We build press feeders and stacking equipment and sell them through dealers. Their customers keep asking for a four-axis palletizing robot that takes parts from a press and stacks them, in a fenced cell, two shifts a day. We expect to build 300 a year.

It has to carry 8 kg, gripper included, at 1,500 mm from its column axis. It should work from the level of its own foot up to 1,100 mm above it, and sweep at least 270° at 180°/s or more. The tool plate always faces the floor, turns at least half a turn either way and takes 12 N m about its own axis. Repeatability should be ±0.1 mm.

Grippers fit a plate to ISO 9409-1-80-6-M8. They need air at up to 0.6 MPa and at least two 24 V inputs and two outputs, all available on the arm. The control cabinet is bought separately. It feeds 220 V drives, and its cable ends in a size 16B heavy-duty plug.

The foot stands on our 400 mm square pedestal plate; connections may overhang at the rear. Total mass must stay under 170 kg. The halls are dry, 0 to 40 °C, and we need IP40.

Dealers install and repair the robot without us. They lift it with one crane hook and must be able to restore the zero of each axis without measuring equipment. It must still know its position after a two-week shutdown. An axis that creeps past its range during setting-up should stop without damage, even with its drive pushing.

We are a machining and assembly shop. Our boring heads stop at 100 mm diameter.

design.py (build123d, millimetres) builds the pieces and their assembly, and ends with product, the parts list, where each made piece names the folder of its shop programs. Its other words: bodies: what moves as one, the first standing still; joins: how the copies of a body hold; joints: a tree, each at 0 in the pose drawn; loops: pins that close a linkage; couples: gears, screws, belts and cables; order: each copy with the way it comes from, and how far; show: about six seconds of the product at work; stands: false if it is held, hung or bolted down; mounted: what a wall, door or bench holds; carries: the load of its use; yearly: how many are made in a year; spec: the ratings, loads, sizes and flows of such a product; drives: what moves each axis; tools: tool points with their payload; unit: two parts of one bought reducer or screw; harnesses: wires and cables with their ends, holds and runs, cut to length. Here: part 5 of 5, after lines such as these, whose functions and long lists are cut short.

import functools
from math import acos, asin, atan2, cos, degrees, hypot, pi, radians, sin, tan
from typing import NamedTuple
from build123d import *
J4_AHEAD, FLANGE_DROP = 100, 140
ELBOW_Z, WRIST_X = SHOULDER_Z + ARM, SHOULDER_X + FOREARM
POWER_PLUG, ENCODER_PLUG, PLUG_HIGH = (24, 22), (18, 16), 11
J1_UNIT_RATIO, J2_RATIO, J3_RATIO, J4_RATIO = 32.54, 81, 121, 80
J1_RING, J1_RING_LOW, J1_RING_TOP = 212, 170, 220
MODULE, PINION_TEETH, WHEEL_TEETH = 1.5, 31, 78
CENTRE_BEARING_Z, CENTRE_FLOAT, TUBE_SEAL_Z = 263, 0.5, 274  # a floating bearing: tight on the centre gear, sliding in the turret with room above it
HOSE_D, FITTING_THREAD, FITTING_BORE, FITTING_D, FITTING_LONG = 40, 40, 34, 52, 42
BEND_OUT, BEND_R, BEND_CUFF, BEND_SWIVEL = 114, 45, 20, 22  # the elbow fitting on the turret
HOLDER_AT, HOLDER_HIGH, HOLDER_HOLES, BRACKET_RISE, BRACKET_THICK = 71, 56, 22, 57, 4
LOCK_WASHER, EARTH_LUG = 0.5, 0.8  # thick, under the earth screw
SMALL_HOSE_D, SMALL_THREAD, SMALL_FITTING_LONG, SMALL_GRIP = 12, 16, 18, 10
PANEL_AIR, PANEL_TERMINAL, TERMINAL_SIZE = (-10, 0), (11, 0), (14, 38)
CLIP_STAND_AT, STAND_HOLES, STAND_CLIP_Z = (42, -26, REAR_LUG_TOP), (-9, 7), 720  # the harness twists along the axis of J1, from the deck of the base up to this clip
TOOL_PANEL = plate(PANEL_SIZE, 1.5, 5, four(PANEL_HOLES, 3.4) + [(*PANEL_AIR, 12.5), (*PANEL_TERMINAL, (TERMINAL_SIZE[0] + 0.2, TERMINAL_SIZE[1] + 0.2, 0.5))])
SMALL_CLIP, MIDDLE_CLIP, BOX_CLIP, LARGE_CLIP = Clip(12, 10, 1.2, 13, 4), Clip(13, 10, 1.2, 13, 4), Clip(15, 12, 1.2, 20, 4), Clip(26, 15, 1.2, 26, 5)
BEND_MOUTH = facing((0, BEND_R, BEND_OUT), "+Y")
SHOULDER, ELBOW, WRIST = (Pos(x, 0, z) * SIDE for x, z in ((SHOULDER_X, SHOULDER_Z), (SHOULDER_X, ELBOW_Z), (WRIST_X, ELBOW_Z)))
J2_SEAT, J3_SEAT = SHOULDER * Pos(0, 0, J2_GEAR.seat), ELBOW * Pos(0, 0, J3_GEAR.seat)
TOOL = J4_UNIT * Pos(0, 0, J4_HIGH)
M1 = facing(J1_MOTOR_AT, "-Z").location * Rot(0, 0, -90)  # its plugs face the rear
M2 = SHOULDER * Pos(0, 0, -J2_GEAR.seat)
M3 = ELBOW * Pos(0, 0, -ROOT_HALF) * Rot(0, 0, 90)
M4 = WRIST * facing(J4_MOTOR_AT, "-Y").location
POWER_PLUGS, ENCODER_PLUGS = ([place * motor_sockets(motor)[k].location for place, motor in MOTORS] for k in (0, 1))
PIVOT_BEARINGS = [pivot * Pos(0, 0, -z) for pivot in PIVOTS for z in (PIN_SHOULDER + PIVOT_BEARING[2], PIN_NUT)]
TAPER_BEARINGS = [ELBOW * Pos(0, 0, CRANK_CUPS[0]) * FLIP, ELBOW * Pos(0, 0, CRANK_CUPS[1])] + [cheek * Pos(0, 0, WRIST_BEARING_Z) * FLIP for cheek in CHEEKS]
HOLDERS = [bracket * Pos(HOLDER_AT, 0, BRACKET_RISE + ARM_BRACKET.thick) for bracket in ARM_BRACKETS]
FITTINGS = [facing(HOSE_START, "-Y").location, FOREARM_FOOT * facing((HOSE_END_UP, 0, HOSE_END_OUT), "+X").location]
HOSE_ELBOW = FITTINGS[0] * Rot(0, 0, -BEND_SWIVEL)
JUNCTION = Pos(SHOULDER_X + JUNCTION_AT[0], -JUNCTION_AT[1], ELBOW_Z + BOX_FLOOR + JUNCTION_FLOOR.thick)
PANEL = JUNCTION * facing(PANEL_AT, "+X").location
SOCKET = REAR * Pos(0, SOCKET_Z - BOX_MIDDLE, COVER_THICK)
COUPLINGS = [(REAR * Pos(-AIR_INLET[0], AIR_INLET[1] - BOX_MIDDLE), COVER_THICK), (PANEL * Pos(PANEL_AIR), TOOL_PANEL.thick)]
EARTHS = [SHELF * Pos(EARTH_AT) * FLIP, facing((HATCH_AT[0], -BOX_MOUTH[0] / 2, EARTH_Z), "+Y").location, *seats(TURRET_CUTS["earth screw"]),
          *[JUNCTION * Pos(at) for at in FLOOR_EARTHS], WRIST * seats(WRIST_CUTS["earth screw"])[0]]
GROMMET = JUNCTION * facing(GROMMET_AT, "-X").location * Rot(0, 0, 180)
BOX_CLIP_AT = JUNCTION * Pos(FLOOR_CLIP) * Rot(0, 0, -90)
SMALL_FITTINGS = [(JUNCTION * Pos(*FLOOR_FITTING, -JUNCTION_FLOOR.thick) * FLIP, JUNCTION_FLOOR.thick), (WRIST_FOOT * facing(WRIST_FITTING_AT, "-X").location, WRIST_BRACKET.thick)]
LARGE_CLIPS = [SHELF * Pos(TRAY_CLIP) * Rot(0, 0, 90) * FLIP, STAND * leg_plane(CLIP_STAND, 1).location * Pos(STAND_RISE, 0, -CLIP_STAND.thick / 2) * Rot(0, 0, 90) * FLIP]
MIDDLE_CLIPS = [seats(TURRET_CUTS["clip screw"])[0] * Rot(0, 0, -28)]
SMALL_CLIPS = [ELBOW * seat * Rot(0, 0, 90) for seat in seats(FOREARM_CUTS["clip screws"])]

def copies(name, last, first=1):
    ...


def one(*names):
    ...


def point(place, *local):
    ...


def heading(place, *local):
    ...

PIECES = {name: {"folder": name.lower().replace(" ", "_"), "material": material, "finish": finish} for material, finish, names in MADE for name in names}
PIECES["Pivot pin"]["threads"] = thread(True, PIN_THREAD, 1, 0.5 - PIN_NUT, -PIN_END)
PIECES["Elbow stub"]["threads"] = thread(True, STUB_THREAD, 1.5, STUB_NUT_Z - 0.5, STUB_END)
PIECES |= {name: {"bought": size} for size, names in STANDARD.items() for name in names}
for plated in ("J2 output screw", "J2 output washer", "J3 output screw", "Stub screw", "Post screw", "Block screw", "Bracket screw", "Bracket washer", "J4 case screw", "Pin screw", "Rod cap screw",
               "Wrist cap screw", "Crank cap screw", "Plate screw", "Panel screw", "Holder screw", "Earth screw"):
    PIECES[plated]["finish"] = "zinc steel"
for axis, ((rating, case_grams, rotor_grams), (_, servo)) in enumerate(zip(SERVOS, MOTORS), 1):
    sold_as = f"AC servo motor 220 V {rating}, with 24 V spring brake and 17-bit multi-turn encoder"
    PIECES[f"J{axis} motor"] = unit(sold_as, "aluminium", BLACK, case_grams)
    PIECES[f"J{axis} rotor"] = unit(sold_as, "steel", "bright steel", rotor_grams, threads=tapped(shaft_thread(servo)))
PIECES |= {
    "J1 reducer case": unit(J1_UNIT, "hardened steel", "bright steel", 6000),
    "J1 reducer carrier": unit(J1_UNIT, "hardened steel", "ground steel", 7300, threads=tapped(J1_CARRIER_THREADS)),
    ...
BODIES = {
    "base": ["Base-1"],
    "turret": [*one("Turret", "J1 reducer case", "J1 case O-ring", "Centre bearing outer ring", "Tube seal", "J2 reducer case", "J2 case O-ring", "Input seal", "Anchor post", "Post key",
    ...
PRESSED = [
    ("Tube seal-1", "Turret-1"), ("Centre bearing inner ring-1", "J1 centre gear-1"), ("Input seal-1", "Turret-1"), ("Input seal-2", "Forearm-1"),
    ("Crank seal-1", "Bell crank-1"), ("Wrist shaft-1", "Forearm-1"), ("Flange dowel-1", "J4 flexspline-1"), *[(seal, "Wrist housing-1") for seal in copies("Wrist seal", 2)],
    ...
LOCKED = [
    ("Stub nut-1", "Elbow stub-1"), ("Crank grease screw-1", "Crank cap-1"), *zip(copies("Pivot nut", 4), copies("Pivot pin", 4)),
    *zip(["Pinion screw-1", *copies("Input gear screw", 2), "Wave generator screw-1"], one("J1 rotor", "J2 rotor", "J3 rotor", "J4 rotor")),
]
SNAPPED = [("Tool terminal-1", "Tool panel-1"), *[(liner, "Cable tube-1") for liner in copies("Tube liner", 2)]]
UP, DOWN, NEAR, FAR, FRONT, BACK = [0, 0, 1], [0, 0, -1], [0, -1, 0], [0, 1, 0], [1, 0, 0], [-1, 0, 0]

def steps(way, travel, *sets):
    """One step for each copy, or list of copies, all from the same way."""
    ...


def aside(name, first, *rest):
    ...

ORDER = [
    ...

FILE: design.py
    aside("panel", ["Tool panel-1"], steps(FRONT, 25, "Air coupling-2"), steps(BACK, 25, "Coupling nut-2"), steps(FRONT, 25, "Tool terminal-1")),
    *steps(FRONT, 30, "@panel", copies("Panel screw", 4)),
    aside("hatch", ["Battery hatch-1"], steps(FAR, 15, copies("Standoff", 4)), steps(NEAR, 20, "Battery board-1", copies("Board screw", 4))),
    *steps(FAR, 40, "@hatch", copies("Hatch screw", 4)),
    *steps(DOWN, 15, "Base floor-1", copies("Floor screw", 4)),  # the robot is built on an open stand, and the floor goes on when the wiring is done
]


def hinge(name, on, moves, place, axis, **more):
    return {"name": name, "type": "hinge", "on": on, "moves": moves, "at": point(place), "axis": axis, **more}


# The cabinet holds the controller, four servo drives, the brake relays and the stop chain, whose contactors cut the drives and drop the brakes. Its cable ends at the base socket.
# Each drive limits its motor's current and trips on overload; peaks last under a second. The 24 V rails are fused in the cabinet. The arm works behind a fence whose door is in the stop chain.
#   Rail                   Source                   Current, steady / peak                   Reaches
#   220 V, three phases    drives 1 to 4            6 / 18, 8 / 17, 4 / 11, 1.6 / 3.5 A      a screened 600 V cable to pins 1 to 4 of each power plug (20 A); socket pins of 40 A (J1, J2) and 16 A
#   24 V brakes            brake relays 1 to 4      0.8, 0.8, 0.5, 0.3 A                     a cable to pins 5 and 6 of each power plug
#   5 V encoders           drives 1 to 4            0.15 A each                              a screened cable to each encoder plug, with the RS-485 pair
#   3.6 V turn counters    battery board, fused     0.1 mA each                              the third pair of that cable, to pins 5 and 6
#   24 V tool              controller's I/O card    1 A, three outputs and three inputs      a screened cable to the tool terminal
#   Earth                  the socket's leading pins and earth bar                           tray, base, turret and forearm in 2.5 mm2, the wrist in 1 mm2, and each motor by its own core
#   Air, 0.7 MPa           coupling on the base                                              the coupling on the junction box
# Screens end on pin 7 of each plug; in the socket the encoders' have pins of their own, and the others end on the earth bar.
MOTOR_CABLES = {1: (1.5, 6, 0.8), 2: (1.5, 8, 0.8), 3: (0.75, 4, 0.5), 4: (0.75, 1.6, 0.3)}  # mm2, amps, the brake's amps; the 40 A contacts crimp 1.5 mm2 and more
PHASE_PINS, BRAKE_PINS, ENCODER_PINS = {1: 1, 2: 8, 3: 15, 4: 18}, {1: 4, 2: 11, 3: 6, 4: 13}, {1: 23, 2: 30, 3: 37, 4: 44}  # the first of each in the socket
TOOL_PIN, EARTH_BAR, SOCKET_PINS = 51, 59, 71  # the earth bar's terminals are counted on from the 58 pins
TOOL_COIL = [(5, 36, 32), (32, 28, 62), (0, 14, 82), (-32, 2, 62), (5, -3, 36)]  # one turn of spare cable in the junction box
TOOL_CORES = [("TOOL 24V", "brown", 1), ("TOOL 0V", "blue", 1), ("OUT1", "white", 0.3), ("OUT2", "green", 0.3), ("OUT3", "yellow", 0.3), ("IN1", "grey", 0.01), ("IN2", "pink", 0.01), ("IN3", "red", 0.01)]


def clip_hold(name, place, clip, later=False):
    """later: the clip is closed round the harness after that is laid."""
    return {"by": name, "at": point(place, -clip.reach, 0, clip.d / 2 + clip.thick), "along": heading(place, 0, 1, 0), **({"after": name} if later else {})}


def motor_ends(k, power_exit, encoder_exit, **more):
    """The two plugs of a motor; the cable leaves each on the side (x, y) named, or straight out."""
    ends = {}
    for kind, by, amps, place, size, (x, y) in (("power", "M17 7", 20, POWER_PLUGS[k - 1], POWER_PLUG, power_exit), ("encoder", "M12 8", 2, ENCODER_PLUGS[k - 1], ENCODER_PLUG, encoder_exit)):
        at, out = (point(place, x * size[0] / 2, y * size[1] / 2, PLUG_HIGH / 2), heading(place, x, y, 0)) if x or y else (point(place, 0, 0, PLUG_HIGH), heading(place))
        ends[f"{kind} {k}"] = {"on": f"J{k} motor-1", "drawn": f"{kind.title()} plug-{k}", "by": by, "amps": amps, "at": at, "out": out, "keyed": "a label with the axis' number", **more}
    return ends


def earth_end(k, out):
    return {f"earth {k}": {"on": f"Earth screw-{k}", "by": "ring M4", "at": point(EARTHS[k - 1], 0, 0, LOCK_WASHER), "out": out, "row": heading(EARTHS[k - 1])}}


def box_pairs(side, mate, **more):
    """The two plug pairs in the junction box, at which the wrist's harness (side 1) parts from the main one (side -1)."""
    return {name: {"by": by, "at": point(JUNCTION, *at), "out": [side * v for v in way], "mates": f"{mate}.{name}", "body": "forearm", **more}
            for name, by, at, way in (("power pair", "Mini-Fit 2x4", (14, 4, 16), (0.8, -0.6, 0)), ("encoder pair", "Micro-Fit 2x4", (-14, 23, 23), (0.8, 0, 0.6)))}


def power_cores(k):
    amps = MOTOR_CABLES[k][1]
    return [(f"U{k}", "red", amps), (f"V{k}", "white", amps), (f"W{k}", "black", amps), ("PE", "green-yellow", 0)]


def brake_cores(k):
    return [(f"BRAKE{k}{pole}", colour, MOTOR_CABLES[k][2]) for pole, colour in (("+", "orange"), ("-", "blue"))]


def cable(kind, start, end, cores, start_pins, end_pins):
    return {"kind": kind, "from": start, "to": end, "cores": [[net, str(a), str(b), colour, amps] for (net, colour, amps), a, b in zip(cores, start_pins, end_pins)]}


def motor_cables(k, end):
    pin, bar = PHASE_PINS[k], EARTH_BAR + 3 + 2 * k
    return [cable(f"4x{MOTOR_CABLES[k][0]} screened PTFE robot cable 600 V", "socket", end, power_cores(k) + [("PE", "screen", 0)], (pin, pin + 1, pin + 2, bar, bar + 1), (1, 2, 3, 4, 7)),
            cable("2x0.25 robot cable", "socket", end, brake_cores(k), (BRAKE_PINS[k], BRAKE_PINS[k] + 1), (5, 6))]


def encoder_cable(k, start, end):
    cores = [(f"ENC{k} 5V", "brown", 0.15), (f"ENC{k} 0V", "white", 0.15), (f"ENC{k} DATA+", "green", 0.02), (f"ENC{k} DATA-", "yellow", 0.02),
             (f"BAT{k}", "pink", 0.001), ("GND", "grey", 0.001), (f"ENC{k} SCREEN", "screen", 0)]
    pin = ENCODER_PINS[k] if start == "socket" else 1
    return cable("6x0.14 screened robot cable, twisted pairs", start, end, cores, range(pin, pin + 7), range(1, 8))


def battery_wires(k):
    """Each is crimped into the socket's pin together with the encoder cable's core."""
    plug, (plus, minus) = f"battery {(k + 1) // 2}", (1, 2) if k % 2 else (4, 3)
    return [[f"BAT{k}", f"{plug}.{plus}", f"socket.{ENCODER_PINS[k] + 4}", "AWG26 flex red", 0.001], ["GND", f"{plug}.{minus}", f"socket.{ENCODER_PINS[k] + 5}", "AWG26 flex black", 0.001]]


def tied(*via):
    return {"via": list(via), "cover": "ties"}


def sleeved(*via):
    return {"via": list(via), "cover": "sleeve"}


# Through J1 its cables lie loose, on the axis, for 580 mm: 276 degrees a metre at the end of the range, where the thickest bears 279.
HARNESSES = [
    {"name": "Main", "after": "@rear cover",

     "ends": {"socket": {"on": "Base socket-1", "drawn": "Contact insert-1", "by": f"heavy-duty {SOCKET_PINS}", "at": point(SOCKET), "out": FRONT, "amps": 16},
              **{f"battery {k}": {"board": "Battery board-1", "ref": f"J{k}", "keyed": "label; both carry the same 3.6 V"} for k in (1, 2)},
              **motor_ends(1, (0, -1), (0, -1)), **motor_ends(2, (0, 0), (0, 0)), **motor_ends(3, (1, 0), (1, 0)), **box_pairs(-1, "Wrist"),
              **earth_end(1, BACK), **earth_end(2, FRONT), **earth_end(3, BACK), **earth_end(4, FAR),
              "tool": {"on": "Tool terminal-1", "by": "pluggable 3.81 9", "at": point(PANEL, *PANEL_TERMINAL, TOOL_PANEL.thick - 12), "out": BACK, "row": UP},
              **{f"air {k}": {"on": f"Air coupling-{k}", "by": "fitting", "at": point(place, 0, 0, thick - 14), "out": heading(place, 0, 0, -1)} for k, (place, thick) in enumerate(COUPLINGS, 1)}},
     "holds": {"tray": clip_hold("Large clip-1", LARGE_CLIPS[0], LARGE_CLIP), "stand": clip_hold("Large clip-2", LARGE_CLIPS[1], LARGE_CLIP, True),
               "shoulder": clip_hold("Middle clip-1", MIDDLE_CLIPS[0], MIDDLE_CLIP, True), "box": clip_hold("Box clip-1", BOX_CLIP_AT, BOX_CLIP, True),
               "breakout": {"at": [-62, 82, STAND_CLIP_Z], "along": DOWN},
               **{f"gland {k}": {"by": f"Gland insert-{k}", "at": point(place), "along": heading(place), "after": f"Gland insert-{k}"} for k, place in enumerate(FITTINGS, 1)},
               "fitting 1": {"by": "Hose elbow-1", "at": point(HOSE_ELBOW * BEND_MOUTH.location, 0, 0, BEND_CUFF - 6), "along": heading(HOSE_ELBOW, 0, 1, 0)},
               "fitting 2": {"by": "Hose fitting-1", "at": point(FITTINGS[1], 0, 0, FITTING_LONG - 6), "along": heading(FITTINGS[1])}},
     "runs": [["socket", 105, "tray"], ["socket", 90, "earth 1"], ["socket", 160, [-140, -35, 50], "earth 2"], ["air 1", 125, "tray"],
              ["battery 1", 145, [-175, 5, 36], "socket"], ["battery 2", 150, [-165, 10, 42], "socket"],
              ["tray", 732, [-70, 0, 84], [-20, 0, 103], [0, 0, 150], [0, 0, 400], "stand"],
              tied("stand", 192, [-31, 41, 783], "breakout"), tied("breakout", 328, [-102, 76, 520], "power 1"), ["breakout", 245, "encoder 1"],
              ["stand", 350, [-4, 20, 750], [-6, 46, 690], [10, 50, 545], "earth 3"], tied("breakout", 336, [-8, 58, 545], "shoulder"),
              tied("shoulder", 250, [70, 62, 330], [120, 120, 290], "power 2"), ["shoulder", 265, [68, 75, 350], [120, 170, 320], "encoder 2"],
              tied("stand", 585, [-38, 14, 772], [-74, 26, 710], [-58, 12, 500], [-44, 0, 400], "gland 1"), ["gland 1", 155, point(HOSE_ELBOW, 0, 0, BEND_OUT - BEND_R), "fitting 1"],
              {"via": ["fitting 1", 1385, [36, -208, 500], *[point(holder, x, 0, HOLDER_HIGH) for holder in HOLDERS for x in (-17, 17)], [106, -235, 1164], [91, -175, 1324], [84, -55, 1400], [82, 65, 1357], "fitting 2"],
               "cover": "conduit 30"},
              ["fitting 2", 36, "gland 2"], tied("gland 2", 200, [160, 120, 1145], "power 3"), ["gland 2", 215, [150, 150, 1140], "encoder 3"],
              tied("gland 2", 205, [140, 72, 1156], point(GROMMET, 0, 0, 15), "box"),
              ["box", 320, *[point(JUNCTION, *at) for at in TOOL_COIL], "tool"], ["box", 200, point(JUNCTION, -10, -40, 72), "air 2"],  # service loops: the panel comes out far enough to unplug both, and the box then lifts off
              ["box", 61, "power pair"], ["box", 34, "encoder pair"], ["box", 75, "earth 4"]],
     "wires": [*[wire for k in range(1, 5) for wire in battery_wires(k)], *[["PE", f"socket.{EARTH_BAR + k}", f"earth {k}.1", "2.5 mm2 flex green-yellow"] for k in range(1, 5)]],
     "cables": [*[lead for k, end in enumerate((1, 2, 3, "pair"), 1) for lead in (*motor_cables(k, f"power {end}"), encoder_cable(k, "socket", f"encoder {end}"))],
                {"kind": "PU hose 6x4", "d": 6, "from": "air 1", "to": "air 2"},
                cable("8x0.14 screened robot cable", "socket", "tool", TOOL_CORES + [("PE", "screen", 0)], range(TOOL_PIN, EARTH_BAR + 1), range(1, 10))]},
    {"name": "Wrist", "after": "@rear cover",  # its crimped contacts are drawn through conduit and fittings, and then pushed into their housings
     "ends": {**box_pairs(1, "Main", fitted_in_place=True), **motor_ends(4, (-1, 0), (-1, 0), fitted_in_place=True), **earth_end(5, FAR), **earth_end(6, FAR)},
     "holds": {**{f"fitting {k}": {"by": f"Small fitting-{k}", "at": point(place, 0, 0, SMALL_FITTING_LONG - SMALL_GRIP), "along": heading(place)} for k, (place, _) in enumerate(SMALL_FITTINGS, 1)},
               **{f"clip {k}": clip_hold(f"Small clip-{k}", place, SMALL_CLIP, True) for k, place in enumerate(SMALL_CLIPS, 1)}},
     "runs": [["power pair", 74, "fitting 1"], ["encoder pair", 89, "fitting 1"], ["earth 5", 89, "fitting 1"],
              {"via": ["fitting 1", 211, [388, 66, 1092], [440, 34, 1130], "clip 1", 186, "clip 2", 418, [800, 30, 1120], [915, 54, 1128], [978, 50, 1088], "fitting 2"], "cover": "conduit 8.5"},
              sleeved("fitting 2", 92, [876, 46, 1044], "power 4"), ["fitting 2", 160, "encoder 4"], ["fitting 2", 105, "earth 6"]],
     "wires": [*[[net, f"power pair.{n}", f"power 4.{n}", f"{0.75 if net == 'PE' else 0.5} mm2 PTFE flex 600 V {colour}", amps] for n, (net, colour, amps) in enumerate(power_cores(4), 1)],
               *[[net, f"power pair.{n}", f"power 4.{n}", f"0.25 mm2 PTFE flex 600 V {colour}", amps] for n, (net, colour, amps) in enumerate(brake_cores(4), 5)],
               ["PE", "earth 5.1", "earth 6.1", "1 mm2 PTFE flex green-yellow"], ["PE", "power pair.7", "earth 5.1", "0.5 mm2 PTFE flex green-yellow"]],
     "cables": [encoder_cable(4, "encoder pair", "encoder 4")]},
]

product = {
    "name": "Four-axis palletizing robot, 8 kg, 1500 mm",
    "yearly": 300,
    "pieces": PIECES,
    "bodies": BODIES,
    "joins": [[*both, "press"] for both in PRESSED] + [[*both, "glue"] for both in LOCKED] + [[*both, "snap"] for both in SNAPPED],
    "joints": [
        hinge("J1", "base", "turret", Pos(0, 0, J1_RING_TOP), UP, range=[-160, 160]),
        hinge("J2", "turret", "lower arm", J2_SEAT, NEAR, range=[-70, 23]),
        # The controller keeps the forearm between 30 above and 70 below level, and the elbow's included angle between 165 and 60 degrees.
        # The range is the included angle's, which opens fully only with J2 forward
        hinge("J3", "lower arm", "forearm", J3_SEAT, FAR, range=[-75, 30], after={"J2": -45}),
        hinge("wrist pivot", "forearm", "wrist", WRIST, NEAR),
        hinge("J4", "wrist", "flange", TOOL, UP, range=[-360, 360]),
        hinge("crank pivot", "lower arm", "crank", TAPER_BEARINGS[0], NEAR),
        hinge("rear rod pivot", "turret", "rear rod", PIVOT_BEARINGS[0], NEAR),
        hinge("upper rod pivot", "crank", "upper rod", PIVOT_BEARINGS[4], NEAR),
        hinge("centre gear", "turret", "centre gear", Pos(0, 0, CENTRE_BEARING_Z), UP),
        hinge("J1 rotor", "turret", "J1 rotor", M1, UP),
        hinge("J2 rotor", "turret", "J2 rotor", M2, NEAR),
        hinge("J3 rotor", "forearm", "J3 rotor", M3, FAR),
        hinge("J4 rotor", "wrist", "J4 rotor", M4, UP),
    ],
    "loops": [{"between": ["rear rod", "crank"], "at": point(PIVOT_BEARINGS[2]), "axis": NEAR}, {"between": ["upper rod", "wrist"], "at": point(PIVOT_BEARINGS[6]), "axis": NEAR}],
    "couples": [
        {"follows": "centre gear", "drive": "J1", "ratio": -J1_UNIT_RATIO, "between": one("J1 centre gear", "J1 reducer carrier"), "unit": True},
        {"follows": "J1 rotor", "drive": "centre gear", "ratio": -WHEEL_TEETH / PINION_TEETH, "between": one("J1 pinion", "J1 centre gear")},
        {"follows": "J2 rotor", "drive": "J2", "ratio": J2_RATIO, "between": one("J2 input gear", "J2 reducer carrier"), "unit": True},
        {"follows": "J3 rotor", "drive": "J3", "ratio": -J3_RATIO, "between": one("J3 input gear", "J3 reducer carrier"), "unit": True},
        {"follows": "J4 rotor", "drive": "J4", "ratio": -J4_RATIO, "between": one("J4 wave generator", "J4 flexspline"), "unit": True},
    ],
    "drives": [  # rated: the motor's torque through its gearing at 80 to 85 %, or the reducer's rating if that is less
        {"joint": "J1", "by": one("J1 motor", "J1 rotor"), "rated": 310, "peak": 930, "speed": 219.8, "brake": True},
        {"joint": "J2", "by": one("J2 motor", "J2 rotor"), "rated": 490, "peak": 1030, "speed": 222.2, "brake": True},
        {"joint": "J3", "by": one("J3 motor", "J3 rotor"), "rated": 230, "peak": 610, "speed": 272.7, "brake": True},
        {"joint": "J4", "by": one("J4 motor", "J4 rotor"), "rated": 34, "peak": 74, "speed": 412.5, "brake": True},
    ],
    "tools": [{"on": "Tool flange-1", "at": [WRIST_X + J4_AHEAD, 0, ELBOW_Z - FLANGE_DROP], "payload_kg": 8}],
    "carries": [{"on": ["Tool flange-1"], "newtons": 80}],
    "harnesses": HARNESSES,
    "order": ORDER,
    "show": [
        {"move": {"J1": -60, "J2": -20, "J3": -15}, "seconds": 1},
        {"move": {"J2": -55, "J3": -10, "J4": 60}, "seconds": 1},
        {"move": {"J2": -5, "J3": -15}, "seconds": 1},
        {"move": {"J1": 70, "J4": -180}, "seconds": 1.3},
        {"move": {"J2": -50, "J3": -40}, "seconds": 1},
        {"move": {"J1": 0, "J2": 0, "J3": 0, "J4": 0}, "seconds": 1.3},
    ],
    "stands": False,
    "mounted": ["Base-1"],
    "spec": {"grams": 150000, "volts": 220, "ip": 40, "loads": [{"joint": "J4", "newton_metres": 12}]},
}
